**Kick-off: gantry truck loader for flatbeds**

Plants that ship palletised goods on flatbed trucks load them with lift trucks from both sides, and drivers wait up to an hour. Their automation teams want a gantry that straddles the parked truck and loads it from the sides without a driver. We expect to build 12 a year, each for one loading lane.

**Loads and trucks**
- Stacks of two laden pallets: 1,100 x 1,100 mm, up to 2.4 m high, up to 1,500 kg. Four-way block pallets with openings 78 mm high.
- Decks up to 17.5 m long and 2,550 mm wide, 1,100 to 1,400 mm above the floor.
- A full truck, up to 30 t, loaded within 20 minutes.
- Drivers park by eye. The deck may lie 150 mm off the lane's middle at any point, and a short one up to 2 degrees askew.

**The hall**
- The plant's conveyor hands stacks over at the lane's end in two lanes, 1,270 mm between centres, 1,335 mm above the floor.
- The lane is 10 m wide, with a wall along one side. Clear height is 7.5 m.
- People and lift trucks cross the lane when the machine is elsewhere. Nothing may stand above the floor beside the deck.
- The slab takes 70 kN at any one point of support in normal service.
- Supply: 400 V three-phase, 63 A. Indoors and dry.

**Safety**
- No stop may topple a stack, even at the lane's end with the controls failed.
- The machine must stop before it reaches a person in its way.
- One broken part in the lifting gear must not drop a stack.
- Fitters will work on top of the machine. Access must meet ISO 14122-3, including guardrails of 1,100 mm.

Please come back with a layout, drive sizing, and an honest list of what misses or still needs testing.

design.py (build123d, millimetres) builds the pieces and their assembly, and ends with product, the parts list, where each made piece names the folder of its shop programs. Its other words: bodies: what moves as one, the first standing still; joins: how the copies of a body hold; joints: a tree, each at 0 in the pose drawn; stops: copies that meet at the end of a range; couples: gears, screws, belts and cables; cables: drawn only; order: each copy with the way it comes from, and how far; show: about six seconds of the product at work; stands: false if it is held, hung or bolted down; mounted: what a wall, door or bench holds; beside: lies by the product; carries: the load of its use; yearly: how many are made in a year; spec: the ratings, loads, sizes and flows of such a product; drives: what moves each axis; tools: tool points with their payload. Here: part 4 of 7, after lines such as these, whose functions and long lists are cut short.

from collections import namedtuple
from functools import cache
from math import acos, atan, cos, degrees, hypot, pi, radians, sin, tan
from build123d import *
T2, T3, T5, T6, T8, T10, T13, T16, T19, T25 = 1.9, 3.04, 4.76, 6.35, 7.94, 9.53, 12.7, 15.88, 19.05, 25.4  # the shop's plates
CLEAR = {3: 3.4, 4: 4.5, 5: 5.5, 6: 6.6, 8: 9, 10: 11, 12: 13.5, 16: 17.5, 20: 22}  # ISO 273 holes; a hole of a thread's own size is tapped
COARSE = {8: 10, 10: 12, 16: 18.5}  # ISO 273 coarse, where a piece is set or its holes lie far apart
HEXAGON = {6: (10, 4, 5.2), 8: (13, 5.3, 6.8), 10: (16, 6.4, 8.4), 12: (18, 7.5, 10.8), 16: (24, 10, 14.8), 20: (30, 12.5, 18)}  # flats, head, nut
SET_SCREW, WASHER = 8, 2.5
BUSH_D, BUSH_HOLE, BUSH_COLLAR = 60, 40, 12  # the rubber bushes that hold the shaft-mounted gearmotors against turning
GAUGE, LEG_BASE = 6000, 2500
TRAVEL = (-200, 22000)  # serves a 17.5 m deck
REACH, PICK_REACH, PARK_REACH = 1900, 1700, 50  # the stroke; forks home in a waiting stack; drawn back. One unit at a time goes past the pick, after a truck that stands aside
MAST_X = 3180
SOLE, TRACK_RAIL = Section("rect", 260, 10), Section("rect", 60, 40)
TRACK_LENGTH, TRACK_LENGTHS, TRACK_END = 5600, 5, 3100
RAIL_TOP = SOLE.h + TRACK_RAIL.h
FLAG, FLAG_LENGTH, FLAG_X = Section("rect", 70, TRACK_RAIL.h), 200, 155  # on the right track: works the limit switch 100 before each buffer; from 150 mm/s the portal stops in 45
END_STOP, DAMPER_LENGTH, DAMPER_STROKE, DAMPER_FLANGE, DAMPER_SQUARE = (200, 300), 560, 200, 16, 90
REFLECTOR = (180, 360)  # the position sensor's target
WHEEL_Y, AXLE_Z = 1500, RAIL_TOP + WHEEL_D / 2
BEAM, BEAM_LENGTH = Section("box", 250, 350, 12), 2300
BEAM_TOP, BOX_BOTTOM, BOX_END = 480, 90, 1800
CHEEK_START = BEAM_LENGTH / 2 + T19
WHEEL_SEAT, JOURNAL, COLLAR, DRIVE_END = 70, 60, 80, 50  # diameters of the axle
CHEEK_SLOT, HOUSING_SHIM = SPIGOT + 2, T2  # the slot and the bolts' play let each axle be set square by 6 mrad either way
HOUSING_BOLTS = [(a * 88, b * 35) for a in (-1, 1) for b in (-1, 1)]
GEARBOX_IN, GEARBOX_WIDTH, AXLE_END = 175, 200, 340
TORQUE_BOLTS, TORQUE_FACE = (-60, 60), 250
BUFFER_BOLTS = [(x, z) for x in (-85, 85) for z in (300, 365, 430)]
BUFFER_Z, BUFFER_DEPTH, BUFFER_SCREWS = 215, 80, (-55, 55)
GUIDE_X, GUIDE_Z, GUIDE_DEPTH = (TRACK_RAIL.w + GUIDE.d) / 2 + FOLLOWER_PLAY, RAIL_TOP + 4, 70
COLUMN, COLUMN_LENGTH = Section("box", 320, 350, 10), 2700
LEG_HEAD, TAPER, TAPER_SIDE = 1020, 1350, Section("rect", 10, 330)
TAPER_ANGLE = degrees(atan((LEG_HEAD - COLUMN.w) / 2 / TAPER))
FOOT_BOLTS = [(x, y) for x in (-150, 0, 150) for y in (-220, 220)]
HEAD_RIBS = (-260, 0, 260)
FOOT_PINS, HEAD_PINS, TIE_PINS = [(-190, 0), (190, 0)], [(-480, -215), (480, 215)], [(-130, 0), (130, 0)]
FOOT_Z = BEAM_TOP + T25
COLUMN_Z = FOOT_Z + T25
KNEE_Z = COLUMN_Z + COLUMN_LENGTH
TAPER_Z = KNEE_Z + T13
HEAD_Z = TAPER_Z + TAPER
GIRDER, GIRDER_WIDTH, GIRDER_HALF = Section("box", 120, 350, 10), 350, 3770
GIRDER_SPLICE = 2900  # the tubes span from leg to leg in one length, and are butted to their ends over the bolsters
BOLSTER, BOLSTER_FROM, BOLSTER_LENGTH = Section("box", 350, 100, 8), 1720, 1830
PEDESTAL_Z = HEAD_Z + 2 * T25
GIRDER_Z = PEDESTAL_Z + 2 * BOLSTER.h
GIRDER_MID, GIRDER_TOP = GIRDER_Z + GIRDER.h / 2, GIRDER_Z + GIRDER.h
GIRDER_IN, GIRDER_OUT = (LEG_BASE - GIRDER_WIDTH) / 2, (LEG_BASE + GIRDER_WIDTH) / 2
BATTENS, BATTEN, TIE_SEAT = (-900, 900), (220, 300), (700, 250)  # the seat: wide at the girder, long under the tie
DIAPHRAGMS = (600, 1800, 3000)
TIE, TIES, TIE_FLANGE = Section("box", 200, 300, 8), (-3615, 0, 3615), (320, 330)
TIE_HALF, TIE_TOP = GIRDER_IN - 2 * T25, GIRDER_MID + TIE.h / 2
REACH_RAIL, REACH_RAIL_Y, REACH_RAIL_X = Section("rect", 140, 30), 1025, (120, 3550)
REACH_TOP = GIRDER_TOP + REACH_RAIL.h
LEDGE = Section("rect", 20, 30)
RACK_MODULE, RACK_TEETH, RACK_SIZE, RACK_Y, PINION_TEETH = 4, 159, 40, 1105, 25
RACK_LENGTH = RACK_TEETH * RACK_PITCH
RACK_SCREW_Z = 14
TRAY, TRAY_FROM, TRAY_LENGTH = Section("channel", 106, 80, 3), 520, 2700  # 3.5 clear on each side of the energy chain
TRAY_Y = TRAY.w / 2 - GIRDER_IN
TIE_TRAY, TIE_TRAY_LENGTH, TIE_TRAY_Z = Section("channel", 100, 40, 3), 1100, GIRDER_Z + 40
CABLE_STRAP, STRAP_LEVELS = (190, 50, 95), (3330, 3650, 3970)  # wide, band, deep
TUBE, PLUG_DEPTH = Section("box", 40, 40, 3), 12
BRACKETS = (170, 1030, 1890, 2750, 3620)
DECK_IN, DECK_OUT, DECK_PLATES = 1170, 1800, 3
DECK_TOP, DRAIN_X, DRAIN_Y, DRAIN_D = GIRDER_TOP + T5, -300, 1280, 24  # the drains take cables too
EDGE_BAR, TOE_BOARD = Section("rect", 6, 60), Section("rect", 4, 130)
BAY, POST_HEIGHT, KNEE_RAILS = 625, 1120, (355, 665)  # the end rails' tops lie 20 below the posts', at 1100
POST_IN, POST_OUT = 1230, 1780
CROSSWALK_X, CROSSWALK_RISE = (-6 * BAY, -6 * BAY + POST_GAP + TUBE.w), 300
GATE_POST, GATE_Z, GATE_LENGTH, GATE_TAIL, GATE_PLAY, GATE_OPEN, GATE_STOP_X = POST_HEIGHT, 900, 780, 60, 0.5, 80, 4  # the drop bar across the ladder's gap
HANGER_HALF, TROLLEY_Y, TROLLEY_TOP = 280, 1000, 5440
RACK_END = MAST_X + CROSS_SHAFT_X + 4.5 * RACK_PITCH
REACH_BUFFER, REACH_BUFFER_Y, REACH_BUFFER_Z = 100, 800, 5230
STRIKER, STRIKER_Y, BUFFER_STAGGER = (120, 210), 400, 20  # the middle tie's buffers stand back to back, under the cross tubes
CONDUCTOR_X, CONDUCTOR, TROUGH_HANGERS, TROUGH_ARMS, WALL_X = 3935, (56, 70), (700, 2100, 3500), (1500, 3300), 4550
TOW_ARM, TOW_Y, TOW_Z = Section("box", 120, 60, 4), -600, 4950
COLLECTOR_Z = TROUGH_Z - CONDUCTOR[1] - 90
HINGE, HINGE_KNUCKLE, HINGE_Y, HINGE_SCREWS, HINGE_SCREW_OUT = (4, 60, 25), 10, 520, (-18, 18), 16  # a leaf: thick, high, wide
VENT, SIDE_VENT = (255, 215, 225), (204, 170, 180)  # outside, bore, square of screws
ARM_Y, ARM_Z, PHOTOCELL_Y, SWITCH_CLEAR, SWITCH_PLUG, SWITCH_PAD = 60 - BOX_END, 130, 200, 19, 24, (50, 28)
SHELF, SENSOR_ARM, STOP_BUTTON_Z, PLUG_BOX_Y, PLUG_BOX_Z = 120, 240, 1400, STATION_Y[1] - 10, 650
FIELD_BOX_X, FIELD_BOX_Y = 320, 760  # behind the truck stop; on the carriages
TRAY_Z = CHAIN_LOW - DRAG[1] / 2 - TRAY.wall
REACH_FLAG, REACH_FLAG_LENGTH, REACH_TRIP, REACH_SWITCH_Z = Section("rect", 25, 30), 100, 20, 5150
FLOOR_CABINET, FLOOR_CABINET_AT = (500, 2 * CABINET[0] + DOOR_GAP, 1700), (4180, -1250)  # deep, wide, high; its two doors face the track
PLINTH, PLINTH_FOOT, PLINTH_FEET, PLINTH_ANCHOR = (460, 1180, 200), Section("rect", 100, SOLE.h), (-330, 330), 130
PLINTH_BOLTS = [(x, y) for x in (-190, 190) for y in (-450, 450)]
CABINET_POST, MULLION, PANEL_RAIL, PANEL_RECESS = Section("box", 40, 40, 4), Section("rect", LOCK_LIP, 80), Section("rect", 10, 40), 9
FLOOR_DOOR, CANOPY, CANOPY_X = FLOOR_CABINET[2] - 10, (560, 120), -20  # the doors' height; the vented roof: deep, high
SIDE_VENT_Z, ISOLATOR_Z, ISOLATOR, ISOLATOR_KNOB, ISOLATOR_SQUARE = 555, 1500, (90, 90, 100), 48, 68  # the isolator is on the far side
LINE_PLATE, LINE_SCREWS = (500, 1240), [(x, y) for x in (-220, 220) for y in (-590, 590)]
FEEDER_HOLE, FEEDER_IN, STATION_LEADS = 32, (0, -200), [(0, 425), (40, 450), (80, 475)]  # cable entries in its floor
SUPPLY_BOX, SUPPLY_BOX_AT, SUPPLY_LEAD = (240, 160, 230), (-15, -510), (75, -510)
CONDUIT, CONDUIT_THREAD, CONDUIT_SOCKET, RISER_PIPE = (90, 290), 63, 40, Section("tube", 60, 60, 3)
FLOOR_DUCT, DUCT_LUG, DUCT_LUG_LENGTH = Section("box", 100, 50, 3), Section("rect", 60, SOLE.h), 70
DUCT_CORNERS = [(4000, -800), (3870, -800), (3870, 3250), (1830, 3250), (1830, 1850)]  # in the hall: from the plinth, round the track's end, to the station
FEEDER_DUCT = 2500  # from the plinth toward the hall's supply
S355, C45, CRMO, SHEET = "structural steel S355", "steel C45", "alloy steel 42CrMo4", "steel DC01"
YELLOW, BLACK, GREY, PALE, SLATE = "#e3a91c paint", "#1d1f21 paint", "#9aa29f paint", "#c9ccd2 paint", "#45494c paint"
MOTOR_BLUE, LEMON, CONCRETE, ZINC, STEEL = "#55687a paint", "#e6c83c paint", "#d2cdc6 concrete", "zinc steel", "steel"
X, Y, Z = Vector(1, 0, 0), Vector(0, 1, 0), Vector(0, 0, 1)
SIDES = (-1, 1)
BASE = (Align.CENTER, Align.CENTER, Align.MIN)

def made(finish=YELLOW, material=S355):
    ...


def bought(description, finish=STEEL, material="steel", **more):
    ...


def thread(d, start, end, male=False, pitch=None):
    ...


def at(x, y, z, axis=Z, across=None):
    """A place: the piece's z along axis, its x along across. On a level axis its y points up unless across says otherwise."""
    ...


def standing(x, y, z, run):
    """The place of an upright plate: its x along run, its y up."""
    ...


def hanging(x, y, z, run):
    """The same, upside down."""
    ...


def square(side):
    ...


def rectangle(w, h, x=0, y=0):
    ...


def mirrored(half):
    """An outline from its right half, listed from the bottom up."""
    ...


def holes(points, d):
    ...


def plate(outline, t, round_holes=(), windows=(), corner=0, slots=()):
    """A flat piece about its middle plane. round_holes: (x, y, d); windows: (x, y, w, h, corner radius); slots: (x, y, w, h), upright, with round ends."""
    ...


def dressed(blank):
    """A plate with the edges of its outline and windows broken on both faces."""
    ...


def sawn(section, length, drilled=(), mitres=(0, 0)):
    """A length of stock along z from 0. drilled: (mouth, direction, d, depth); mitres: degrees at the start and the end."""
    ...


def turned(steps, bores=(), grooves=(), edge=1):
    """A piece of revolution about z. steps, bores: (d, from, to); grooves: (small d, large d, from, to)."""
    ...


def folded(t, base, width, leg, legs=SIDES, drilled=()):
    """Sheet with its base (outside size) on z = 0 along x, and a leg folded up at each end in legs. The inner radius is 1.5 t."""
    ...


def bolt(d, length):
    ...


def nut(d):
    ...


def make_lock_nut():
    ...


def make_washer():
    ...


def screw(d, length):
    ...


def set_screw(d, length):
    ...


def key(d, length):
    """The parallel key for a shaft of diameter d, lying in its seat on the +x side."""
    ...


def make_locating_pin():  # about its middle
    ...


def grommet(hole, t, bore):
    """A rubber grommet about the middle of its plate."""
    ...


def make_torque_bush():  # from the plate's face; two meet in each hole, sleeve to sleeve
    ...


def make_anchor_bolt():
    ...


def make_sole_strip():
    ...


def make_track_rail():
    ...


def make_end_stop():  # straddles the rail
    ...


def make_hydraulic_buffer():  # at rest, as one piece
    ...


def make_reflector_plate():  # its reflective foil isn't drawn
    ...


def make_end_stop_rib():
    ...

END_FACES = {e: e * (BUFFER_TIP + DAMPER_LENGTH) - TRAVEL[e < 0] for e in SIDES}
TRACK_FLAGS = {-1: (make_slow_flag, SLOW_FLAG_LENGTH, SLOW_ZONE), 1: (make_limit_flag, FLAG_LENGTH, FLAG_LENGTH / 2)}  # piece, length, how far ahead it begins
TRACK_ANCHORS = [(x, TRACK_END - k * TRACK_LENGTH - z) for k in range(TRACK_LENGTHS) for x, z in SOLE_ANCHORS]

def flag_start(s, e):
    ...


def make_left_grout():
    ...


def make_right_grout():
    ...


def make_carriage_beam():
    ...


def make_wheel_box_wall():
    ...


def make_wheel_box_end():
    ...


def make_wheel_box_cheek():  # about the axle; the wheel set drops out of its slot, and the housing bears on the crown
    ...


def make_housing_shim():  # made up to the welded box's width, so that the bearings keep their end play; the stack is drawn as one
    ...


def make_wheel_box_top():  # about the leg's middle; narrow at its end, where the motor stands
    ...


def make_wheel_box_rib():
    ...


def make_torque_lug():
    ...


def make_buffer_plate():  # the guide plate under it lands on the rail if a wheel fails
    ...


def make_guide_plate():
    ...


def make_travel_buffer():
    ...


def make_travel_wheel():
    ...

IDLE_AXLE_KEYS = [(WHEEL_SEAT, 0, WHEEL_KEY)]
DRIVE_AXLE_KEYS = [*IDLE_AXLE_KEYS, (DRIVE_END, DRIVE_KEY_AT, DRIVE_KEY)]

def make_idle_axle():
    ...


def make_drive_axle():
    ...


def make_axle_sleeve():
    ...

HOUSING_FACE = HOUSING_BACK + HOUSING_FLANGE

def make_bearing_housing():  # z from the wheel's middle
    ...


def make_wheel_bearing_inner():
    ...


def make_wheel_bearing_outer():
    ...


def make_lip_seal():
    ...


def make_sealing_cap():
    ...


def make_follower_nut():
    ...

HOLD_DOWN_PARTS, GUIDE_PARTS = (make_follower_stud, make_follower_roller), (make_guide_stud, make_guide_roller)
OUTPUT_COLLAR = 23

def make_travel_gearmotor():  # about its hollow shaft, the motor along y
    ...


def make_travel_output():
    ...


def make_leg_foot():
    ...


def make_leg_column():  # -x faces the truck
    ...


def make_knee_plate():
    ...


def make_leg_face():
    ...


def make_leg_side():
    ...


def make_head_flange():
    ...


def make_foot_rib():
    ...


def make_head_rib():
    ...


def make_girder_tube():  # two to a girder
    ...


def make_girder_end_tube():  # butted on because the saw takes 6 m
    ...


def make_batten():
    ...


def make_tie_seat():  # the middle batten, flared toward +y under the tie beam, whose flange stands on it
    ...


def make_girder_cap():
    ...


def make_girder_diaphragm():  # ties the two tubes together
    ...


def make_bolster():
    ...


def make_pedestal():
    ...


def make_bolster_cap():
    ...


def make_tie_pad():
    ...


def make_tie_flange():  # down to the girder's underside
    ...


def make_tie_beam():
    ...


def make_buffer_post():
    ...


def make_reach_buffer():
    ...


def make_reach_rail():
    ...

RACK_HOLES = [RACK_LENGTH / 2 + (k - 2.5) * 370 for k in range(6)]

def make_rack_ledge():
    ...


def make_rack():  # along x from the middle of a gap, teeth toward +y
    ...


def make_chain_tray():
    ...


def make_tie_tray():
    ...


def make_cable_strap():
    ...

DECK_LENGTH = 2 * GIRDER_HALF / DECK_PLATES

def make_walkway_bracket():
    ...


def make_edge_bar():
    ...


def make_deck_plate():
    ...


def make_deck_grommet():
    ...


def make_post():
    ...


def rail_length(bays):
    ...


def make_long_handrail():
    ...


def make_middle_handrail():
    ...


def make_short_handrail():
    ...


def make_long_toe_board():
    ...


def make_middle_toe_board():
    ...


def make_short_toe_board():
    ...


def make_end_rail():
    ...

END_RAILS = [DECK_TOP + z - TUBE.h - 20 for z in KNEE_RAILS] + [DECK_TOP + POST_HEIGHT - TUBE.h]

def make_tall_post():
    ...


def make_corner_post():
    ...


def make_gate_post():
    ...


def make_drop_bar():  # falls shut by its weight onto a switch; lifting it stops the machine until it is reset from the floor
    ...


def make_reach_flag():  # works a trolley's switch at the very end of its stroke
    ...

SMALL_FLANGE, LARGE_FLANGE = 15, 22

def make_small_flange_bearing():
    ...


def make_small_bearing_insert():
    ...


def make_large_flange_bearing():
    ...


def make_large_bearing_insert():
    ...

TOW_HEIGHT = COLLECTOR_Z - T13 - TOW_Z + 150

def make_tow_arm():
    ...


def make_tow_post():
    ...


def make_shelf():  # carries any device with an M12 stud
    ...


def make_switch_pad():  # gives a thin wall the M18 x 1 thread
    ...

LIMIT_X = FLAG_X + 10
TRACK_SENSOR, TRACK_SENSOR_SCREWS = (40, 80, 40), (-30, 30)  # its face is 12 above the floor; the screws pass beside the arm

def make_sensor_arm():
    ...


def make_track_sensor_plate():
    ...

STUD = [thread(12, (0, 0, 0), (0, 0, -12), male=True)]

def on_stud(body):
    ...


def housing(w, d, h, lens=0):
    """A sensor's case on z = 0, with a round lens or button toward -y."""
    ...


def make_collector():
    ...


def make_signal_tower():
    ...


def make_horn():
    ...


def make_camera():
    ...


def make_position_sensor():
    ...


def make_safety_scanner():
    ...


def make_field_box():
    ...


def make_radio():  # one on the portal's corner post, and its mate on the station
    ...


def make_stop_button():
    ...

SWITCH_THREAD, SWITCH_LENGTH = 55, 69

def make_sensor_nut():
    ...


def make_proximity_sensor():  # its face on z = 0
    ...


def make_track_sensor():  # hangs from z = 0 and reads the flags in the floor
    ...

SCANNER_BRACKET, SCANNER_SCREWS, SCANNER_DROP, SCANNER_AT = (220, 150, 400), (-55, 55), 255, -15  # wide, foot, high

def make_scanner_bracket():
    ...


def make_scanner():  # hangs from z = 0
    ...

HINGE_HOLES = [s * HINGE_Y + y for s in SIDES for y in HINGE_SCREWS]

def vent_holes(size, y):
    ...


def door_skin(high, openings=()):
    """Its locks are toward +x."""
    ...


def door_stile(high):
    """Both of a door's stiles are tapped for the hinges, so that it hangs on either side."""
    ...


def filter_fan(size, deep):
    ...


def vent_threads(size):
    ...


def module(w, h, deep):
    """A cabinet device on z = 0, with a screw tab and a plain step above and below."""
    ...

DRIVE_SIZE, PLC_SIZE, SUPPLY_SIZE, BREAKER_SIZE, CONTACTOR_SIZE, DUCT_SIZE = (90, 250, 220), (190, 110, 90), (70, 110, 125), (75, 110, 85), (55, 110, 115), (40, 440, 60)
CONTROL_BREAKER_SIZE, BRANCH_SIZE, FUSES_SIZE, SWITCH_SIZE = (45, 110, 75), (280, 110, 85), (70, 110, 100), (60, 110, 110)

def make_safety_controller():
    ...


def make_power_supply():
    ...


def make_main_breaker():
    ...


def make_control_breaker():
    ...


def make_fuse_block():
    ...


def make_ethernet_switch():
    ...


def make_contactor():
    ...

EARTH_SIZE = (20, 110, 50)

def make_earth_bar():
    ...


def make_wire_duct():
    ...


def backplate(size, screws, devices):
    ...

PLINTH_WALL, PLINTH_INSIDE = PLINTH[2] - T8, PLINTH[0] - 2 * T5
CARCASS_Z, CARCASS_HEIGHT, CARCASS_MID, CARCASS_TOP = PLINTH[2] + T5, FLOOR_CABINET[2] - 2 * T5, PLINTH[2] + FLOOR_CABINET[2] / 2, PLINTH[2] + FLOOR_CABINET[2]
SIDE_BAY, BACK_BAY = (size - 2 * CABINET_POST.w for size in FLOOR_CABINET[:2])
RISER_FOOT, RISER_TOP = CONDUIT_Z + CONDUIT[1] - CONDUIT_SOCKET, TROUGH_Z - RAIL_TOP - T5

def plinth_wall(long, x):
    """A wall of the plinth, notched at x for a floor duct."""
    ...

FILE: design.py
@made(BLACK)
def make_plinth_front():
    return plinth_wall(PLINTH[1] - 2 * T5, DUCT_CORNERS[0][1] - FLOOR_CABINET_AT[1])


@made(BLACK)
def make_plinth_side():
    return plinth_wall(PLINTH[0], 0)


@made(BLACK)
def make_plinth_foot():
    return sawn(PLINTH_FOOT, PLINTH_INSIDE, [((0, SOLE.h / 2, PLINTH_INSIDE / 2 + s * PLINTH_ANCHOR), -Y, CLEAR[16], SOLE.h) for s in SIDES])


@made(BLACK)
def make_plinth_top():
    return plate(rectangle(*PLINTH[:2]), T8, holes(PLINTH_BOLTS, 10), [(0, 0, PLINTH[0] - 120, PLINTH[1] - 120, 20)])

@made(GREY)
def make_carcass_floor():
    return dressed(plate(rectangle(*FLOOR_CABINET[:2]), T5, [*holes(PLINTH_BOLTS, COARSE[10]), *holes(STATION_LEADS, DRAIN_D), (*FEEDER_IN, FEEDER_HOLE)], corner=8))


@made(GREY)
def make_carcass_roof():  # the warm air leaves by its slots, under the canopy
    slots = [(k * 25, 150, 10, 400) for k in range(-3, 4)]
    return dressed(plate(rectangle(*FLOOR_CABINET[:2]), T5, [(*SUPPLY_LEAD, FEEDER_HOLE)], corner=8, slots=slots))


@bought("cable grommet for a hole of 32", "black rubber", "rubber EPDM")
def make_feeder_grommet():
    return grommet(FEEDER_HOLE, T5, 20)


@made(GREY)
def make_carcass_post():
    return sawn(CABINET_POST, CARCASS_HEIGHT)


@made(GREY)
def make_hinge_post():
    return sawn(CABINET_POST, CARCASS_HEIGHT, [((CABINET_POST.w / 2, CABINET_POST.h / 2 - HINGE_SCREW_OUT, CARCASS_HEIGHT / 2 + y), -X, 5, CABINET_POST.wall) for y in HINGE_HOLES])


@made(GREY)
def make_mullion():
    return sawn(MULLION, CARCASS_HEIGHT)


@made(GREY)
def make_panel_rail():  # carries the backplate
    return sawn(PANEL_RAIL, BACK_BAY, [((PANEL_RAIL.w / 2, 0, BACK_BAY / 2 + x), -X, 8, PANEL_RAIL.w) for x, y in LINE_SCREWS if y > 0])


@made(GREY, SHEET)
def make_carcass_back():
    return plate(rectangle(BACK_BAY, CARCASS_HEIGHT), T2)


@made(GREY, SHEET)
def make_carcass_near_side():
    return plate(rectangle(SIDE_BAY, CARCASS_HEIGHT), T2, vent_holes(SIDE_VENT, SIDE_VENT_Z - CARCASS_MID))


@made(GREY, SHEET)
def make_carcass_far_side():
    y = ISOLATOR_Z - CARCASS_MID
    return plate(rectangle(SIDE_BAY, CARCASS_HEIGHT), T2, [(0, y, ISOLATOR_KNOB + 2), *[(u, y + v, CLEAR[4]) for u, v in square(ISOLATOR_SQUARE)]])


@made(GREY, SHEET)
def make_floor_cabinet_door():
    return door_skin(FLOOR_DOOR)


@made(GREY)
def make_long_door_stile():
    return door_stile(FLOOR_DOOR)


@made(SLATE, "mild steel S235")
def make_canopy():  # upside down
    return folded(T3, CANOPY[0], FLOOR_CABINET[1], CANOPY[1], drilled=[((SUPPLY_LEAD[0] - CANOPY_X, -SUPPLY_LEAD[1], 0), Z, FEEDER_HOLE + 8)])


@made(SLATE, "mild steel S235")
def make_canopy_end():
    half, high = CANOPY[0] / 2 - T3, CANOPY[1] - T3
    return plate(mirrored([(half, 0), (half, high - 5), (half - 5, high)]), T3)


@bought("filter fan 204 x 204, 24 V 10 W, 100 m3/h", "#74766a plastic", "ABS V0", grams=900, threads=vent_threads(SIDE_VENT))
def make_side_fan():  # 250 W of losses warm its air by 8 K
    return filter_fan(SIDE_VENT, 40)


@bought("lockable main isolator switch, 3 poles and earth terminal, 400 V 80 A", "#c4281e plastic", "PC V0", grams=600, threads=[thread(4, (x, y, 0), (x, y, -14)) for x, y in square(ISOLATOR_SQUARE)])
def make_main_isolator():  # behind its panel, the knob toward +z
    with BuildPart() as part:
        Box(*ISOLATOR, align=(Align.CENTER, Align.CENTER, Align.MAX))
        add(turned([(ISOLATOR_KNOB, 0, 16)]))
        Box(12, ISOLATOR_KNOB - 6, 36, align=BASE)
        with Locations(at(0, 0, 26, X)):
            Cylinder(4, 12, mode=Mode.SUBTRACT)
        with Locations(*[(x, y, -14) for x, y in square(ISOLATOR_SQUARE)]):
            Cylinder(2, 14, align=BASE, mode=Mode.SUBTRACT)
    return part.part


@bought("servo drive 400 V, 6 A, 15 A peak, with brake output, braking resistor and safe torque off", "#33373b plastic", "PC-ABS V0", grams=3200)
def make_conveyor_drive():
    return module(*DRIVE_SIZE)


# on the floor cabinet's backplate
LINE_DEVICES = {
    "earth": (make_earth_bar, EARTH_SIZE, -215, 450, False),
    "portal breaker": (make_main_breaker, BREAKER_SIZE, -140, 450, False),
    "control breaker": (make_control_breaker, CONTROL_BREAKER_SIZE, -55, 450, False),
    "conveyor breaker": (make_control_breaker, CONTROL_BREAKER_SIZE, 25, 450, False),
    "first contactor": (make_contactor, CONTACTOR_SIZE, 105, 450, False),
    "second contactor": (make_contactor, CONTACTOR_SIZE, 185, 450, False),
    "upper duct": (make_wire_duct, DUCT_SIZE, 0, 330, True),
    "controller": (make_safety_controller, PLC_SIZE, -20, 100, False),
    "drive": (make_conveyor_drive, DRIVE_SIZE, 170, 100, False),
    "lower duct": (make_wire_duct, DUCT_SIZE, 0, -120, True),
    "supply": (make_power_supply, SUPPLY_SIZE, -160, -280, False),
    "fuses": (make_fuse_block, FUSES_SIZE, -40, -280, False),
    "switch": (make_ethernet_switch, SWITCH_SIZE, 80, -280, False),
}


@made(ZINC, "mild steel S235")
def make_line_backplate():
    return backplate(LINE_PLATE, LINE_SCREWS, LINE_DEVICES.values())


@bought("terminal box 240 x 160 x 230, 400 V 63 A, with a conduit entry M63", "#a9acad paint", grams=3500, threads=[*STUD, thread(CONDUIT_THREAD, (0, 0, SUPPLY_BOX[2]), (0, 0, SUPPLY_BOX[2] - 25), pitch=1.5)])
def make_supply_box():
    wide, deep, high = SUPPLY_BOX
    with BuildPart() as part:
        add(on_stud(housing(*SUPPLY_BOX)))
        with Locations((0, -deep / 2, high / 2)):
            Box(wide - 20, 8, high - 20)
        with Locations((0, 0, high)):
            Hole(CONDUIT_THREAD / 2, 25)
    return part.part


@bought("expansion coupling for conduit 60, with thread M63", "#2b2b2d paint", grams=2600, threads=[thread(CONDUIT_THREAD, (0, 0, 0), (0, 0, -20), male=True, pitch=1.5)])
def make_conduit_coupling():
    d, high = CONDUIT
    steps = [(CONDUIT_THREAD, -20, 0), (d, 0, high - 70), (d - 14, high - 70, high)]
    return turned(steps, [(RISER_PIPE.w - 8, -20, high - CONDUIT_SOCKET), (RISER_PIPE.w + 1, high - CONDUIT_SOCKET, high)])


@made(GREY)
def make_riser_pipe():
    return sawn(RISER_PIPE, RISER_TOP - RISER_FOOT)


@made()
def make_riser_stay():  # under the trough, on the pipe's end
    return plate(rectangle(160, 100, x=-30), T5, [(0, 0, FEEDER_HOLE)], corner=10)


DUCT_RUNS = [Vector(b) - Vector(a) for a, b in zip(DUCT_CORNERS, DUCT_CORNERS[1:])]
DUCT_TURNS = [0, *[45 * a.normalized().cross(b.normalized()).Z for a, b in zip(DUCT_RUNS, DUCT_RUNS[1:])], 0]
DUCT_CUTS = [(run.length, (DUCT_TURNS[k], -DUCT_TURNS[k + 1])) for k, run in enumerate(DUCT_RUNS)]  # length and mitres


def floor_duct(k):
    length, mitres = DUCT_CUTS[k]
    return sawn(FLOOR_DUCT, length, mitres=mitres)


@made(GREY)
def make_plinth_duct():
    return floor_duct(0)


@made(GREY)
def make_long_duct():
    return floor_duct(1)


@made(GREY)
def make_cross_duct():
    return floor_duct(2)


@made(GREY)
def make_station_duct():
    return floor_duct(3)


@made(GREY)
def make_feeder_duct():
    return sawn(FLOOR_DUCT, FEEDER_DUCT)


@made(GREY)
def make_duct_lug():
    return sawn(DUCT_LUG, DUCT_LUG_LENGTH, [((0, SOLE.h / 2, DUCT_LUG_LENGTH - DUCT_LUG.w / 2), -Y, CLEAR[16], SOLE.h)])


# ================================================================ putting it together

PLACES, BODIES = {}, {"site": [], "portal": []}
JOINS, JOINTS, COUPLES, DRIVES, STOPS, TOOLS, CABLES, ORDER, MOUNTED = [], [], [], [], [], [], [], [], []
NAMES = {-1: "left", 1: "right"}
ENDS = {-1: "front", 1: "rear"}


def listing(vector):
    return [round(v, 4) for v in vector]


class Bench:
    """A sub-assembly in a frame of its own. It places copies, and notes their bodies, joins and order."""

    def __init__(self, name, body, frame=Location()):
        self.name, self.body, self.frame, self.steps = name, body, frame, ORDER if name is None else []

    def aside(self, name, body=None, frame=Location()):
        return Bench(f"{self.name} {name}" if self.name else name, body or self.body, self.frame * frame)

    def within(self, body=None, frame=Location()):
        """The same sub-assembly, worked on from another frame."""
        bench = self.aside("", body, frame)
        bench.name, bench.steps = self.name, self.steps
        return bench

    def point(self, *xyz):
        return listing((self.frame * Pos(*xyz)).position)

    def way(self, direction):
        return listing((self.frame * Pos(direction)).position - self.frame.position)

    def copy(self, piece, place, body=None, **joins):
        """One copy. joins: weld=[copies], press=[copies] and so on."""
        PLACES.setdefault(piece.piece, []).append(self.frame * place)
        name = f"{piece.piece}-{len(PLACES[piece.piece])}"
        BODIES.setdefault(body or self.body, []).append(name)
        JOINS.extend([name, other, kind] for kind, others in joins.items() for other in others)
        return name

    def step(self, names, way=Z, travel=400, **how):
        self.steps.append({"put": list(names), **(how or {"from": self.way(way), "travel": travel})} if self.steps else {"put": list(names)})
        return names

    def put(self, piece, place, way=Z, travel=400, body=None, **joins):
        return self.step([self.copy(piece, place, body, **joins)], way, travel)[0]

    def put_all(self, piece, places, way=Z, travel=400, body=None, **joins):
        return self.step([self.copy(piece, place, body, **joins) for place in places], way, travel)

    def fasten(self, piece, points, axis, travel=None, body=None, then=()):
        """Screws or nuts at these points, their heads toward axis; those in tapped steel are set with thread lock. then: the rest of their way out, where that turns a corner."""
        travel = travel or int(piece.piece.partition("x")[2] or 20) + 2 if piece.piece.startswith(("Bolt", "Screw", "Set", "Nut")) else 32
        names = [self.copy(piece, at(*point, axis), body) for point in points]
        return self.step(names, path=[self.way(move) for move in (travel * axis, *then)]) if then else self.step(names, axis, travel)

    def lock(self, hub, d, z, length, body=None):
        """The set screw of a hub that stands at the place hub, on a shaft of diameter d."""
        place = hub * at(-d / 2 - length, 0, z, -X)
        return self.put(set_screw(SET_SCREW, length), place, (hub * Pos(-X)).position - hub.position, length + 2, body)

    def follower(self, parts, place, body, nut_way):
        """A cam follower in its plate, locked by its nut once the eccentric is set."""
        stud, roller = parts
        self.step([self.copy(stud, place), self.copy(roller, place, body)], Plane(place).z_dir, 45)
        self.step([self.copy(make_follower_nut, place * at(0, 0, -T19, -Z))], path=[self.way(move) for move in nut_way])

    def sensor(self, piece, place, wall, behind=True):
        """An M18 sensor with its face at place, and its lock nut on the surface that lies wall behind that face."""
        back = Plane(place).z_dir
        self.put(piece, place, back, 80)
        if behind:
            self.put(make_sensor_nut, place * Pos(0, 0, wall), back, SWITCH_LENGTH - wall + 2)
        else:
            self.put(make_sensor_nut, place * at(0, 0, wall, -Z), -back, wall + 2)

    def bolt_bearing(self, points, axis, wall, length):
        """Bolts down a small flange bearing on a wall; the points lie on the wall's face, axis points away from it."""
        row = lambda height: [Vector(point) + height * axis for point in points]
        self.fasten(make_washer, row(SMALL_FLANGE), axis)
        for point in row(SMALL_FLANGE + WASHER):
            self.fasten(bolt(12, length), [point], axis)
        self.fasten(make_lock_nut, row(-wall), -axis)

    def adjuster(self, name, length, tip, axis, seat, path):
        """An M12 bolt set against the point tip, and locked by a nut on the face that lies seat before it; axis points to its head."""
        b = self.aside(name)
        b.fasten(bolt(12, length), [Vector(tip) + length * axis], axis)
        b.put(nut(12), at(*(Vector(tip) + seat * axis), axis), -axis, seat + 12)
        self.fit(b, path=path)

    def fit(self, group, way=Z, travel=600, path=None):
        ORDER.append({"group": group.name, "steps": group.steps})
        self.step([f"@{group.name}"], way, travel, **({"path": [self.way(move) for move in path]} if path else {}))

    def joint(self, name, on, xyz, axis, kind="hinge", moves=None, **more):
        JOINTS.append({"name": name, "type": kind, "on": on, "moves": moves or name, "at": self.point(*xyz), "axis": self.way(axis), **more})
        return moves or name

    def device(self, piece, x, y, z, on, facing=-Y, way=Z, then=()):
        """A shelf with its top at z, welded to on; returns what screws the device onto it later. then: the rest of its way out."""
        self.put(make_shelf, at(x, y, z - T13 / 2), way, weld=on)
        return lambda bench: bench.step([bench.copy(piece, at(x, y, z, Z, Z.cross(facing)))], path=[bench.way(move) for move in (15 * Z, *then)])


FLOOR = Pos(0, 0, RAIL_TOP)  # the hall's floor, level with the grout; like the hall's wall, it is no part of the machine
on_bed = Bench(None, "site")
on_floor = on_bed.within(frame=FLOOR)


def lay_track(s):
    """One track with its end stops, anchored in the floor's chase and grouted; returns the rail under the portal and the stops' buffers."""
    x, rails, soles = s * GAUGE / 2, [], []
    for k in range(TRACK_LENGTHS):
        y = TRACK_END - k * TRACK_LENGTH
        soles.append(on_bed.put(make_sole_strip, at(x, y, SOLE.h / 2, -Y)))
        rails.append(on_bed.put(make_track_rail, at(x, y, SOLE.h + TRACK_RAIL.h / 2, -Y), weld=[soles[-1], *rails[-1:]]))
    for e, k in ((1, 0), (-1, -1)):
        stop = on_bed.put(make_end_stop, standing(x, END_FACES[e] + e * T25 / 2, SOLE.h, X), weld=[soles[k], rails[k]])
        on_bed.put(make_end_stop_rib, standing(x, END_FACES[e] + e * T25, RAIL_TOP, e * Y), weld=[stop, rails[k]])
        on_bed.put(TRACK_FLAGS[s][0], Pos(x, 0, 0) * at(*flag_start(s, e), SOLE.h + FLAG.h / 2, e * Y), weld=[soles[k]])
        if s > 0 and e > 0:
            on_bed.put(make_reflector_plate, standing(x, END_FACES[e] + T25 / 2, SOLE.h + END_STOP[1] + REFLECTOR[1] / 2, X), weld=[stop])
    MOUNTED.extend(soles + on_bed.fasten(make_anchor_bolt, [(x + a, y, SOLE.h) for a, y in TRACK_ANCHORS], Z))
    MOUNTED.extend(on_bed.step([on_bed.copy(make_right_grout if s > 0 else make_left_grout, Pos(x, 0, 0))], in_place="poured"))
    buffers = {}
    for e, face in END_FACES.items():
        buffers[e] = on_bed.put(make_hydraulic_buffer, at(x, face, BUFFER_Z, -e * Y), -e * Y)
        on_bed.fasten(bolt(12, 35), [(x + u, face - e * DAMPER_FLANGE, BUFFER_Z + v) for u, v in square(DAMPER_SQUARE)], -e * Y, DAMPER_LENGTH + 40)
    return rails[0], buffers


def build_wheel_set(carriage, s, e, body):
    """Axle, wheel, bearings and housings, pressed together on the bench, each bearing by the ring that is tight."""
    b, inward, driven = carriage.aside(f"{ENDS[e]} wheel set", body), -s * X, e > 0
    place = at(0, e * WHEEL_Y, AXLE_Z, inward, -Z)
    axle = b.put(make_drive_axle if driven else make_idle_axle, place)
    for d, middle, length in DRIVE_AXLE_KEYS if driven else IDLE_AXLE_KEYS:
        b.put(key(d, length), place * Pos(0, 0, middle), -Z, 30)
    wheel = b.put(make_travel_wheel, place, -inward, 200, press=[axle])
    b.put(make_axle_sleeve, place, -inward, 100)
    for c in SIDES:
        unit, seat = b.aside(f"{NAMES[c]} bearing", "portal"), at(0, e * WHEEL_Y, AXLE_Z, c * X)
        housing_ = unit.put(make_bearing_housing, seat)
        unit.step([unit.copy(make_wheel_bearing_outer, seat, press=[housing_]), unit.copy(make_wheel_bearing_inner, seat, body, press=[axle])], -c * X, 50)
        b.fit(unit, c * X, 300)
        b.put(make_lip_seal if driven and c == -s else make_sealing_cap, seat, c * X, 250, "portal", press=[housing_])
    return b, wheel, place


def build_carriage(s, rail, end_buffers):
    """A bottom carriage: the rear wheel is driven, and the right carriage has the guide rollers."""
    b, inward = on_bed.aside(f"{NAMES[s]} carriage", "portal", Pos(s * GAUGE / 2, 0, 0)), -s * X
    beam = b.put(make_carriage_beam, at(0, -BEAM_LENGTH / 2, BEAM_TOP - BEAM.h / 2, Y))
    cheeks, tops, arms = {}, {}, {}
    for e in SIDES:
        wall = b.put(make_wheel_box_wall, standing(0, e * (CHEEK_START - T19 / 2), 0, X), e * Y, weld=[beam])
        for c in SIDES:
            cheeks[e, c] = b.put(make_wheel_box_cheek, standing(c * (BEAM.w - T19) / 2, e * WHEEL_Y, AXLE_Z, e * Y), c * X, weld=[wall])
        pair = [cheeks[e, c] for c in SIDES]
        end = b.put(make_wheel_box_end, standing(0, e * (BOX_END + T19 / 2), 0, X), e * Y, weld=pair)
        tops[e] = b.put(make_wheel_box_top, at(0, e * LEG_BASE / 2, BEAM_TOP + T25 / 2, Z, e * X), weld=[beam, wall, end, *pair])
        for c in SIDES:
            b.put(make_wheel_box_rib, standing(c * BEAM.w / 2, e * LEG_BASE / 2, BEAM_TOP, c * X), c * X, weld=[cheeks[e, c], tops[e]])
        b.put_all(make_locating_pin, [at(x, e * LEG_BASE / 2 + y, FOOT_Z) for x, y in FOOT_PINS], Z, 30, press=[tops[e]])
        arms[e] = b.put(make_sensor_arm, at(e * s * BEAM.w / 2, -e * ARM_Y, ARM_Z, e * s * X), e * s * X, weld=[cheeks[e, e * s]])
    lug_y, middle = WHEEL_Y + TORQUE_FACE + BUSH_COLLAR, -s * (GEARBOX_IN + GEARBOX_WIDTH / 2)
    b.put(make_torque_lug, standing(-s * BEAM.w / 2, lug_y + T25 / 2, AXLE_Z, inward), inward, weld=[cheeks[1, -s]])
    b.put(make_track_sensor_plate, at(-s * LIMIT_X, ARM_Y, ARM_Z - (TUBE.h + T8) / 2), -Z, weld=[arms[-1]])
    devices = [b.device(make_safety_scanner, e * s * (BEAM.w / 2 + SENSOR_ARM - 20), -e * ARM_Y, ARM_Z + TUBE.h / 2 + T13, [arms[e]], e * Y) for e in SIDES]
    devices.append(b.device(make_field_box, 0, FIELD_BOX_Y, BEAM_TOP + T13, [beam], X))
    if s > 0:
        devices.append(b.device(make_position_sensor, 0, -ARM_Y, FOOT_Z + T13, [tops[1]], Y))
    for e in SIDES:
        y = e * WHEEL_Y
        body = b.joint(f"{NAMES[s]} {ENDS[e]} wheel", "portal", (0, y, AXLE_Z), X)
        wheel_set, wheel, place = build_wheel_set(b, s, e, body)
        b.fit(wheel_set, -Z, 400)
        for c in SIDES:
            b.put(make_housing_shim, at(c * (BEAM.w + HOUSING_SHIM) / 2, y, AXLE_Z, c * X), -Z, 200)
            b.fasten(bolt(16, 35), [(c * HOUSING_FACE, y + u, AXLE_Z + v) for u, v in HOUSING_BOLTS], c * X)
        COUPLES.append({"follows": body, "drive": "travel", "between": [wheel, rail], "friction": True})
        if e > 0:
            lug = lambda depth: [(middle, lug_y + depth, AXLE_Z + z) for z in TORQUE_BOLTS]
            b.fasten(make_torque_bush, lug(0), -Y)
            b.fasten(make_torque_bush, lug(T25), Y)
            motor = b.step([b.copy(make_travel_gearmotor, at(middle, y, AXLE_Z, X, Y)), b.copy(make_travel_output, place, body)], inward)
            b.lock(place, DRIVE_END, GEARBOX_IN - OUTPUT_COLLAR / 2, 12, body)
            b.fasten(bolt(16, 75), lug(T25 + BUSH_COLLAR), Y)
            DRIVES.append({"joint": "travel", "by": motor, "rated": 6500, "peak": 12000, "speed": 750, "brake": True})  # 36 N m x 32 x 0.9 / 157.5 mm
        face = e * (BOX_END + 2 * T19)
        nose = b.aside(f"{ENDS[e]} buffer")
        guide = nose.put(make_guide_plate, at(0, face, GUIDE_Z + T19 / 2, Z, e * X))
        nose.put(make_buffer_plate, standing(0, face - e * T19 / 2, 0, X), weld=[guide])
        buffer = nose.put(make_travel_buffer, at(0, face, BUFFER_Z, e * Y), e * Y)
        nose.fasten(screw(12, 30), [(x, face + e * 12, BUFFER_Z) for x in BUFFER_SCREWS], e * Y, 110)
        for c in SIDES if s > 0 else ():
            spot = (c * GUIDE_X, face + e * GUIDE_DEPTH / 2, GUIDE_Z)
            roller = nose.joint(f"{ENDS[e]} {NAMES[c]} guide roller", "portal", spot, Z)
            nose.follower(GUIDE_PARTS, at(*spot, -Z), roller, [45 * Z])
        b.fit(nose, e * Y)
        b.fasten(bolt(16, 35), [(x, face, z) for x, z in BUFFER_BOLTS], e * Y)
        STOPS.append({"joint": "travel", "at": TRAVEL[e < 0], "between": [buffer, end_buffers[e]]})
    under_arm = ARM_Z - TUBE.h / 2
    b.put(make_track_sensor, at(-s * LIMIT_X, ARM_Y, under_arm - T8), -Z)
    b.fasten(screw(6, 16), [(-s * LIMIT_X, ARM_Y + y, under_arm) for y in TRACK_SENSOR_SCREWS], Z)
    for device in devices:
        device(b)
    on_bed.fit(b)


def build_leg(s, e):
    """One leg, pinned and bolted to its carriage; returns its head flange."""
    b = on_bed.aside(f"{NAMES[s]} {ENDS[e]} leg", "portal", Pos(s * GAUGE / 2, e * LEG_BASE / 2, 0) * Rot(0, 0, 90 - 90 * s))
    foot = b.put(make_leg_foot, at(0, 0, FOOT_Z + T25 / 2))
    column = b.put(make_leg_column, at(0, 0, COLUMN_Z), weld=[foot])
    for c in SIDES:
        b.put_all(make_foot_rib, [standing(x, c * COLUMN.h / 2, COLUMN_Z, c * Y) for x in (-75, 75)], c * Y, weld=[foot, column])
        b.put_all(make_foot_rib, [standing(c * COLUMN.w / 2, y, COLUMN_Z, c * X) for y in (-110, 110)], c * X, weld=[foot, column])
    knee = b.put(make_knee_plate, at(0, 0, KNEE_Z + T13 / 2), weld=[column])
    lean, face_y = radians(TAPER_ANGLE), (TAPER_SIDE.h + T10) / 2
    faces = {c: b.put(make_leg_face, standing(0, c * face_y, TAPER_Z, X), weld=[knee]) for c in SIDES}
    root = COLUMN.w / 2 - TAPER_SIDE.w
    sides = [b.put(make_leg_side, at(c * root, 0, TAPER_Z, Vector(c * sin(lean), 0, cos(lean)), Vector(c * cos(lean), 0, -sin(lean))), c * X, 600, weld=[knee, *faces.values()]) for c in SIDES]
    head = b.put(make_head_flange, at(0, 0, HEAD_Z + T25 / 2), weld=[*faces.values(), *sides])
    for c in SIDES:
        b.put_all(make_head_rib, [hanging(x, c * (face_y + T10 / 2), HEAD_Z, c * Y) for x in HEAD_RIBS], c * Y, weld=[head, faces[c]])
    if e > 0:
        b.put_all(make_cable_strap, [at(0, s * (face_y + T10 / 2 + CABLE_STRAP[2]), z, -s * Y) for z in STRAP_LEVELS], s * Y, weld=[faces[s]])
        b.device(make_stop_button, (COLUMN.w + SHELF) / 2, s * 110, STOP_BUTTON_Z, [column], X, X)(b)
    on_bed.fit(b)
    for c in SIDES:
        on_bed.fasten(bolt(20, 50), [(s * GAUGE / 2 + x, e * LEG_BASE / 2 + y, COLUMN_Z) for x, y in FOOT_BOLTS if c * y > 0], Z, body="portal", then=[500 * Z, 400 * c * Y])
    return head


HANDRAILS = {6: (make_long_handrail, make_long_toe_board), 5: (make_middle_handrail, make_middle_toe_board), 4: (make_short_handrail, make_short_toe_board)}


def build_gate(b, post, far_post):
    """The pads that the drop bar meets, shut and open; returns what fits the bar and its switch later."""
    (x, keeper), face, z, lift = (CROSSWALK_X[1], -4 * BAY), TUBE.w / 2 - POST_OUT, DECK_TOP + GATE_Z, radians(GATE_OPEN)
    pad = lambda x, z, on: b.put(make_switch_pad, at(x, face + SWITCH_PAD[0] / 2, z, Z, Y), Y, weld=[on])
    rise = GATE_STOP_X * tan(lift) + TUBE.h / 2 / cos(lift)
    pads = {0: pad(keeper, z - (TUBE.h + T8) / 2, far_post), GATE_OPEN: pad(x + GATE_STOP_X - SWITCH_PAD[1] / 2, z + rise + T8 / 2, post)}

    def fit_bar(bench):
        bench.sensor(make_proximity_sensor, at(keeper, face + SWITCH_PAD[0] / 2, z - TUBE.h / 2 - 1, -Z), T8 - 1)
        gate, y = bench.aside("drop bar"), face + HEXAGON[12][2] + GATE_PLAY + TUBE.w / 2
        body = gate.joint("drop bar", "portal", (x, y, z), -Y, range=[0, GATE_OPEN], holds_by="hand")
        gate.fasten(bolt(12, 110), [(x, y + TUBE.w / 2 + GATE_PLAY, z)], Y)
        bar = gate.put(make_drop_bar, at(x - GATE_TAIL, y, z, X, Z), -Y, 120, body)
        gate.put(nut(12), at(x, face, z, Y), -Y, 75)
        bench.fit(gate, path=[150 * Y, 500 * Z])
        bench.fasten(make_lock_nut, [(x, face - TUBE.w, z)], -Y)
        STOPS.extend({"joint": body, "at": angle, "between": [bar, name]} for angle, name in pads.items())

    return fit_bar


def tubes_at(tubes, outer, *spots):
    """Those of a girder's inner or outer tubes that lie at these x."""
    return sorted({tubes[outer, int(x / GIRDER_SPLICE)] for x in spots})


def build_walkway(b, e, tubes):
    """Brackets, deck and railings of one girder, 500 clear between its toe boards; returns what the crosswalk is welded to, the edge bars and what is fitted later."""
    brackets = {c: [b.put(make_walkway_bracket, standing(c * x, e * GIRDER_OUT, GIRDER_TOP, e * Y), e * Y, weld=tubes_at(tubes, 1, c * x)) for x in BRACKETS] for c in SIDES}
    edges = {c: b.put(make_edge_bar, at(0, e * (DECK_OUT - EDGE_BAR.w / 2), GIRDER_TOP - EDGE_BAR.h / 2, c * X), e * Y, weld=brackets[c]) for c in SIDES}
    decks = [b.put(make_deck_plate, at(k * DECK_LENGTH, e * (DECK_IN + DECK_OUT) / 2, GIRDER_TOP + T5 / 2), weld=[edges[c] for c in SIDES if c * k >= 0] + tubes_at(tubes, 1, 0, k * GIRDER_HALF)) for k in (-1, 0, 1)]
    stand = lambda piece, x, y: b.copy(piece, at(x, e * y, DECK_TOP), weld=[decks[round(x / DECK_LENGTH) + 1]])
    posts, rails, toes, handrails = {}, {}, {}, {}
    for y, inward, left_bays in ((POST_IN, 1, 5), (POST_OUT, -1, 6 if e > 0 else 4)):
        posts |= {(k * BAY, y): stand(make_post, k * BAY, y) for k in range(-left_bays, 7)}
        b.step([name for (x, row), name in posts.items() if row == y])
        for c, bays in ((-1, left_bays), (1, 6)):
            rail, toe = HANDRAILS[bays]
            run = [posts[c * k * BAY, y] for k in range(bays + 1)]
            toes[y, c] = b.put(toe, at(0, e * (y + inward * (TUBE.w + TOE_BOARD.w) / 2), DECK_TOP + TOE_BOARD.h / 2, c * X), e * inward * Y, 200, weld=run[::2])
            for z in KNEE_RAILS:
                rails[y, c, z] = b.put(rail, at(0, e * (y - inward * TUBE.w), DECK_TOP + z, c * X), -e * inward * Y, 200, weld=run)
            handrails[y, c] = b.put(rail, at(0, e * y, DECK_TOP + POST_HEIGHT + TUBE.h / 2, c * X), weld=run)
    tall = b.step([stand(piece, x, POST_IN) for piece, x in zip((make_tall_post, make_corner_post), CROSSWALK_X)])
    posts[CROSSWALK_X[0], POST_IN] = tall[0]
    if e < 0:  # beside the ladder's gap
        corner = b.step([stand(piece, x, POST_OUT) for piece, x in zip((make_corner_post, make_gate_post), CROSSWALK_X)])
        posts[CROSSWALK_X[0], POST_OUT] = corner[0]
        b.put_all(make_end_rail, [at(CROSSWALK_X[0] + TUBE.w / 2, -POST_OUT, z, X) for z in END_RAILS], -Y, weld=corner)
    for c in SIDES:
        x = c * 6 * BAY
        b.put_all(make_end_rail, [at(x, e * (POST_IN + TUBE.w / 2), z, e * Y) for z in END_RAILS], c * X, weld=[posts[x, POST_IN], posts[x, POST_OUT]])
    toe_top, rail_tops = DECK_TOP + TOE_BOARD.h + T13, [DECK_TOP + z + TUBE.h / 2 + T13 for z in KNEE_RAILS]
    if e < 0:
        devices = [
            b.device(make_camera, 270, -DECK_OUT, toe_top, [toes[POST_OUT, 1]], way=-Y),
            b.device(make_signal_tower, 3240, 15 - POST_OUT, toe_top, [toes[POST_OUT, 1]], way=-Y, then=[250 * Y, 1000 * Z]),
            b.device(make_horn, 2720, -POST_IN, rail_tops[0], [rails[POST_IN, 1, KNEE_RAILS[0]]], -X, Y),
            b.device(make_field_box, 2330, -POST_IN, toe_top, [toes[POST_IN, 1]], way=Y),
            b.device(make_stop_button, -4.5 * BAY, -POST_IN, rail_tops[1], [rails[POST_IN, -1, KNEE_RAILS[1]]], way=Y),
            b.device(make_radio, rail_length(6) - SHELF / 2, -POST_OUT, DECK_TOP + POST_HEIGHT + TUBE.h + T13, [handrails[POST_OUT, 1]]),
            build_gate(b, corner[1], posts[-4 * BAY, POST_OUT]),
        ]
    else:
        devices = [b.device(make_camera, -85, POST_IN, toe_top, [toes[POST_IN, -1]], way=-Y)]
    return [*tall, corner[0] if e < 0 else handrails[POST_OUT, -1]], edges, devices

def build_girder(frame, e):
    """A girder with its leg seats, reach rails, racks and walkway; the front one carries the scanner."""
    b, y = frame.aside(f"{ENDS[e]} girder"), e * LEG_BASE / 2
    tubes, diaphragms, gap = {}, {}, (GIRDER_WIDTH - GIRDER.w) / 2
    for outer in (0, 1):
        row = y + e * (2 * outer - 1) * gap
        tubes[outer, 0] = b.put(make_girder_tube, at(-GIRDER_SPLICE, row, GIRDER_MID, X), e * Y)
        for c in SIDES:
            tubes[outer, c] = b.put(make_girder_end_tube, at(c * GIRDER_SPLICE, row, GIRDER_MID, c * X), e * Y, weld=[tubes[outer, 0]])
            for x in () if outer else DIAPHRAGMS:
                diaphragms[c * x] = b.put(make_girder_diaphragm, standing(c * x, y, GIRDER_MID, Y), e * Y, weld=tubes_at(tubes, 0, c * x))
    JOINS.extend([tube, diaphragm, "weld"] for x, diaphragm in diaphragms.items() for tube in tubes_at(tubes, 1, x))  # through the slot, from above and below
    span = [tubes[0, 0], tubes[1, 0]]
    b.put_all(make_batten, [at(x, y, GIRDER_Z - T10 / 2) for x in BATTENS], -Z, weld=span)
    b.put(make_tie_seat, at(0, y, GIRDER_Z - T10 / 2, Z, -e * X), -Z, weld=span)
    rails, racks = {}, {}
    for c in SIDES:
        pair, x = [tubes[0, c], tubes[1, c]], c * GAUGE / 2
        b.put(make_girder_cap, standing(c * (GIRDER_HALF + T10 / 2), y, GIRDER_MID, Y), c * X, weld=pair)
        pair += span
        for piece, start, length, z in ((make_bolster, BOLSTER_FROM, BOLSTER_LENGTH, GIRDER_Z), (make_pedestal, (GAUGE - LEG_HEAD) / 2, LEG_HEAD, GIRDER_Z - BOLSTER.h)):
            pair = [b.put(piece, at(c * start, y, z - BOLSTER.h / 2, c * X), -Z, weld=pair)]
            b.put_all(make_bolster_cap, [standing(c * end, y, z - BOLSTER.h / 2, Y) for end in (start - T6 / 2, start + length + T6 / 2)], -Z, weld=pair)
        flange = b.put(make_head_flange, at(x, y, PEDESTAL_Z - T25 / 2), -Z, weld=pair)
        for side in SIDES:
            b.put_all(make_head_rib, [standing(x + a, y + side * BOLSTER.w / 2, PEDESTAL_Z, side * Y) for a in HEAD_RIBS], side * Y, weld=[flange, *pair])
    for x in TIES:
        b.put(make_tie_pad, standing(x, e * (GIRDER_IN - T25 / 2), GIRDER_MID, X), -e * Y, weld=tubes_at(tubes, 0, x))
    for c in SIDES:
        rails[c] = b.put(make_reach_rail, at(c * REACH_RAIL_X[0], e * (REACH_RAIL_Y + REACH_RAIL.w / 2), GIRDER_TOP + REACH_RAIL.h / 2, c * X), weld=[tubes[0, 0], tubes[0, c]])
        b.put(make_rack_ledge, at(c * (RACK_END - RACK_LENGTH), e * (RACK_Y + RACK_SIZE + LEDGE.w / 2), REACH_TOP + LEDGE.h / 2, c * X), weld=[rails[c]])
        end = MAST_X if e > 0 else MAST_X - REACH
        b.put(make_reach_flag, at(c * (end - e * REACH_TRIP), e * (GIRDER_IN - REACH_FLAG.w / 2), REACH_SWITCH_Z, c * e * X), -e * Y, weld=tubes_at(tubes, 0, c * end))
        if e < 0:
            b.put(make_chain_tray, at(c * TRAY_FROM, TRAY_Y, TRAY_Z, c * X), -e * Y, weld=[tubes[0, 0], tubes[0, c]])
    bracket = at(0, e * (GIRDER_OUT - SCANNER_BRACKET[1] / 2 + T6), GIRDER_Z - SCANNER_DROP, Z, e * Y)
    if e < 0:
        b.put(make_scanner_bracket, bracket, e * Y, weld=[tubes[1, 0]])
    tall, edges, devices = build_walkway(b, e, tubes)
    for c in SIDES:
        start = c * (RACK_END - RACK_LENGTH)
        racks[c] = b.put(make_rack, standing(start, e * (RACK_Y + RACK_SIZE / 2), REACH_TOP, c * X), -e * Y)
        b.fasten(screw(8, 55), [(start + c * x, e * RACK_Y, REACH_TOP + RACK_SCREW_Z) for x in RACK_HOLES], -e * Y)
    if e < 0:
        b.put(make_scanner, bracket * Pos(SCANNER_AT, 0, 0), -Z)
        b.fasten(screw(8, 16), [(bracket * Pos(SCANNER_AT, a, T6)).position for a in SCANNER_SCREWS], Z)
    for device in devices:
        device(b)
    b.put(make_deck_grommet, at(DRAIN_X + DECK_LENGTH * (e < 0), e * DRAIN_Y, DECK_TOP - T5 / 2), Z, 30)
    return b, rails, racks, tall, edges


def build_tie(frame, x):
    """A tie beam with the buffers that end the reach; returns it, its flanges and a buffer for each trolley."""
    b, buffers = frame.aside(f"tie at {x}"), {}
    beam = b.put(make_tie_beam, at(x, -TIE_HALF, GIRDER_MID, Y))
    flanges = {e: b.put(make_tie_flange, standing(x, e * (TIE_HALF + T25 / 2), GIRDER_MID, X), e * Y, weld=[beam]) for e in SIDES}
    facings = {s: -s if x else s for s in SIDES if s * x >= 0}
    post_x, post_y = (x / abs(x) * (MAST_X + HANGER_HALF + REACH_BUFFER + T25 / 2), REACH_BUFFER_Y) if x else (0, STRIKER_Y)
    b.put_all(make_buffer_post, [standing(post_x, e * post_y, TIE_TOP, Y) for e in SIDES], weld=[beam])
    for c in () if x else SIDES:
        b.put(make_tie_tray, at(c * (TIE.w + TIE_TRAY.w) / 2, -TIE_TRAY_LENGTH / 2, TIE_TRAY_Z, Y), c * X, weld=[beam])
    if x > 0:
        arm = b.put(make_tow_arm, at(x + TIE.w / 2, TOW_Y, TOW_Z, X, Z), X, weld=[beam])
        post = b.put(make_tow_post, at(CONDUCTOR_X, TOW_Y, COLLECTOR_Z - T13 - TOW_HEIGHT), X, weld=[arm])
        b.device(make_collector, CONDUCTOR_X, TOW_Y, COLLECTOR_Z, [post])(b)
    for s, facing in facings.items():
        places = [at(post_x + facing * T25 / 2, e * post_y + s * BUFFER_STAGGER, REACH_BUFFER_Z, facing * X) for e in SIDES]
        buffers[s] = b.put_all(make_reach_buffer, places, facing * X, 30)[0]
    return b, flanges, buffers


def unit_frame(s):
    """The frame of a fork unit: on the mast's axis, +x away from the truck."""
    return Pos(s * MAST_X, 0, 0) * Rot(0, 0, 90 - 90 * s)


def flange_bearing(b, pieces, size, place, way, body, travel=400):
    """A flange bearing slid onto its shaft; place has the set screw on its -x side."""
    b.step([b.copy(pieces[0], place), b.copy(pieces[1], place, body)], way, travel)
    return lambda: b.lock(place, size[0], size[2] - 7, 8, body)


SMALL_BEARING, LARGE_BEARING = (make_small_flange_bearing, make_small_bearing_insert), (make_large_flange_bearing, make_large_bearing_insert)
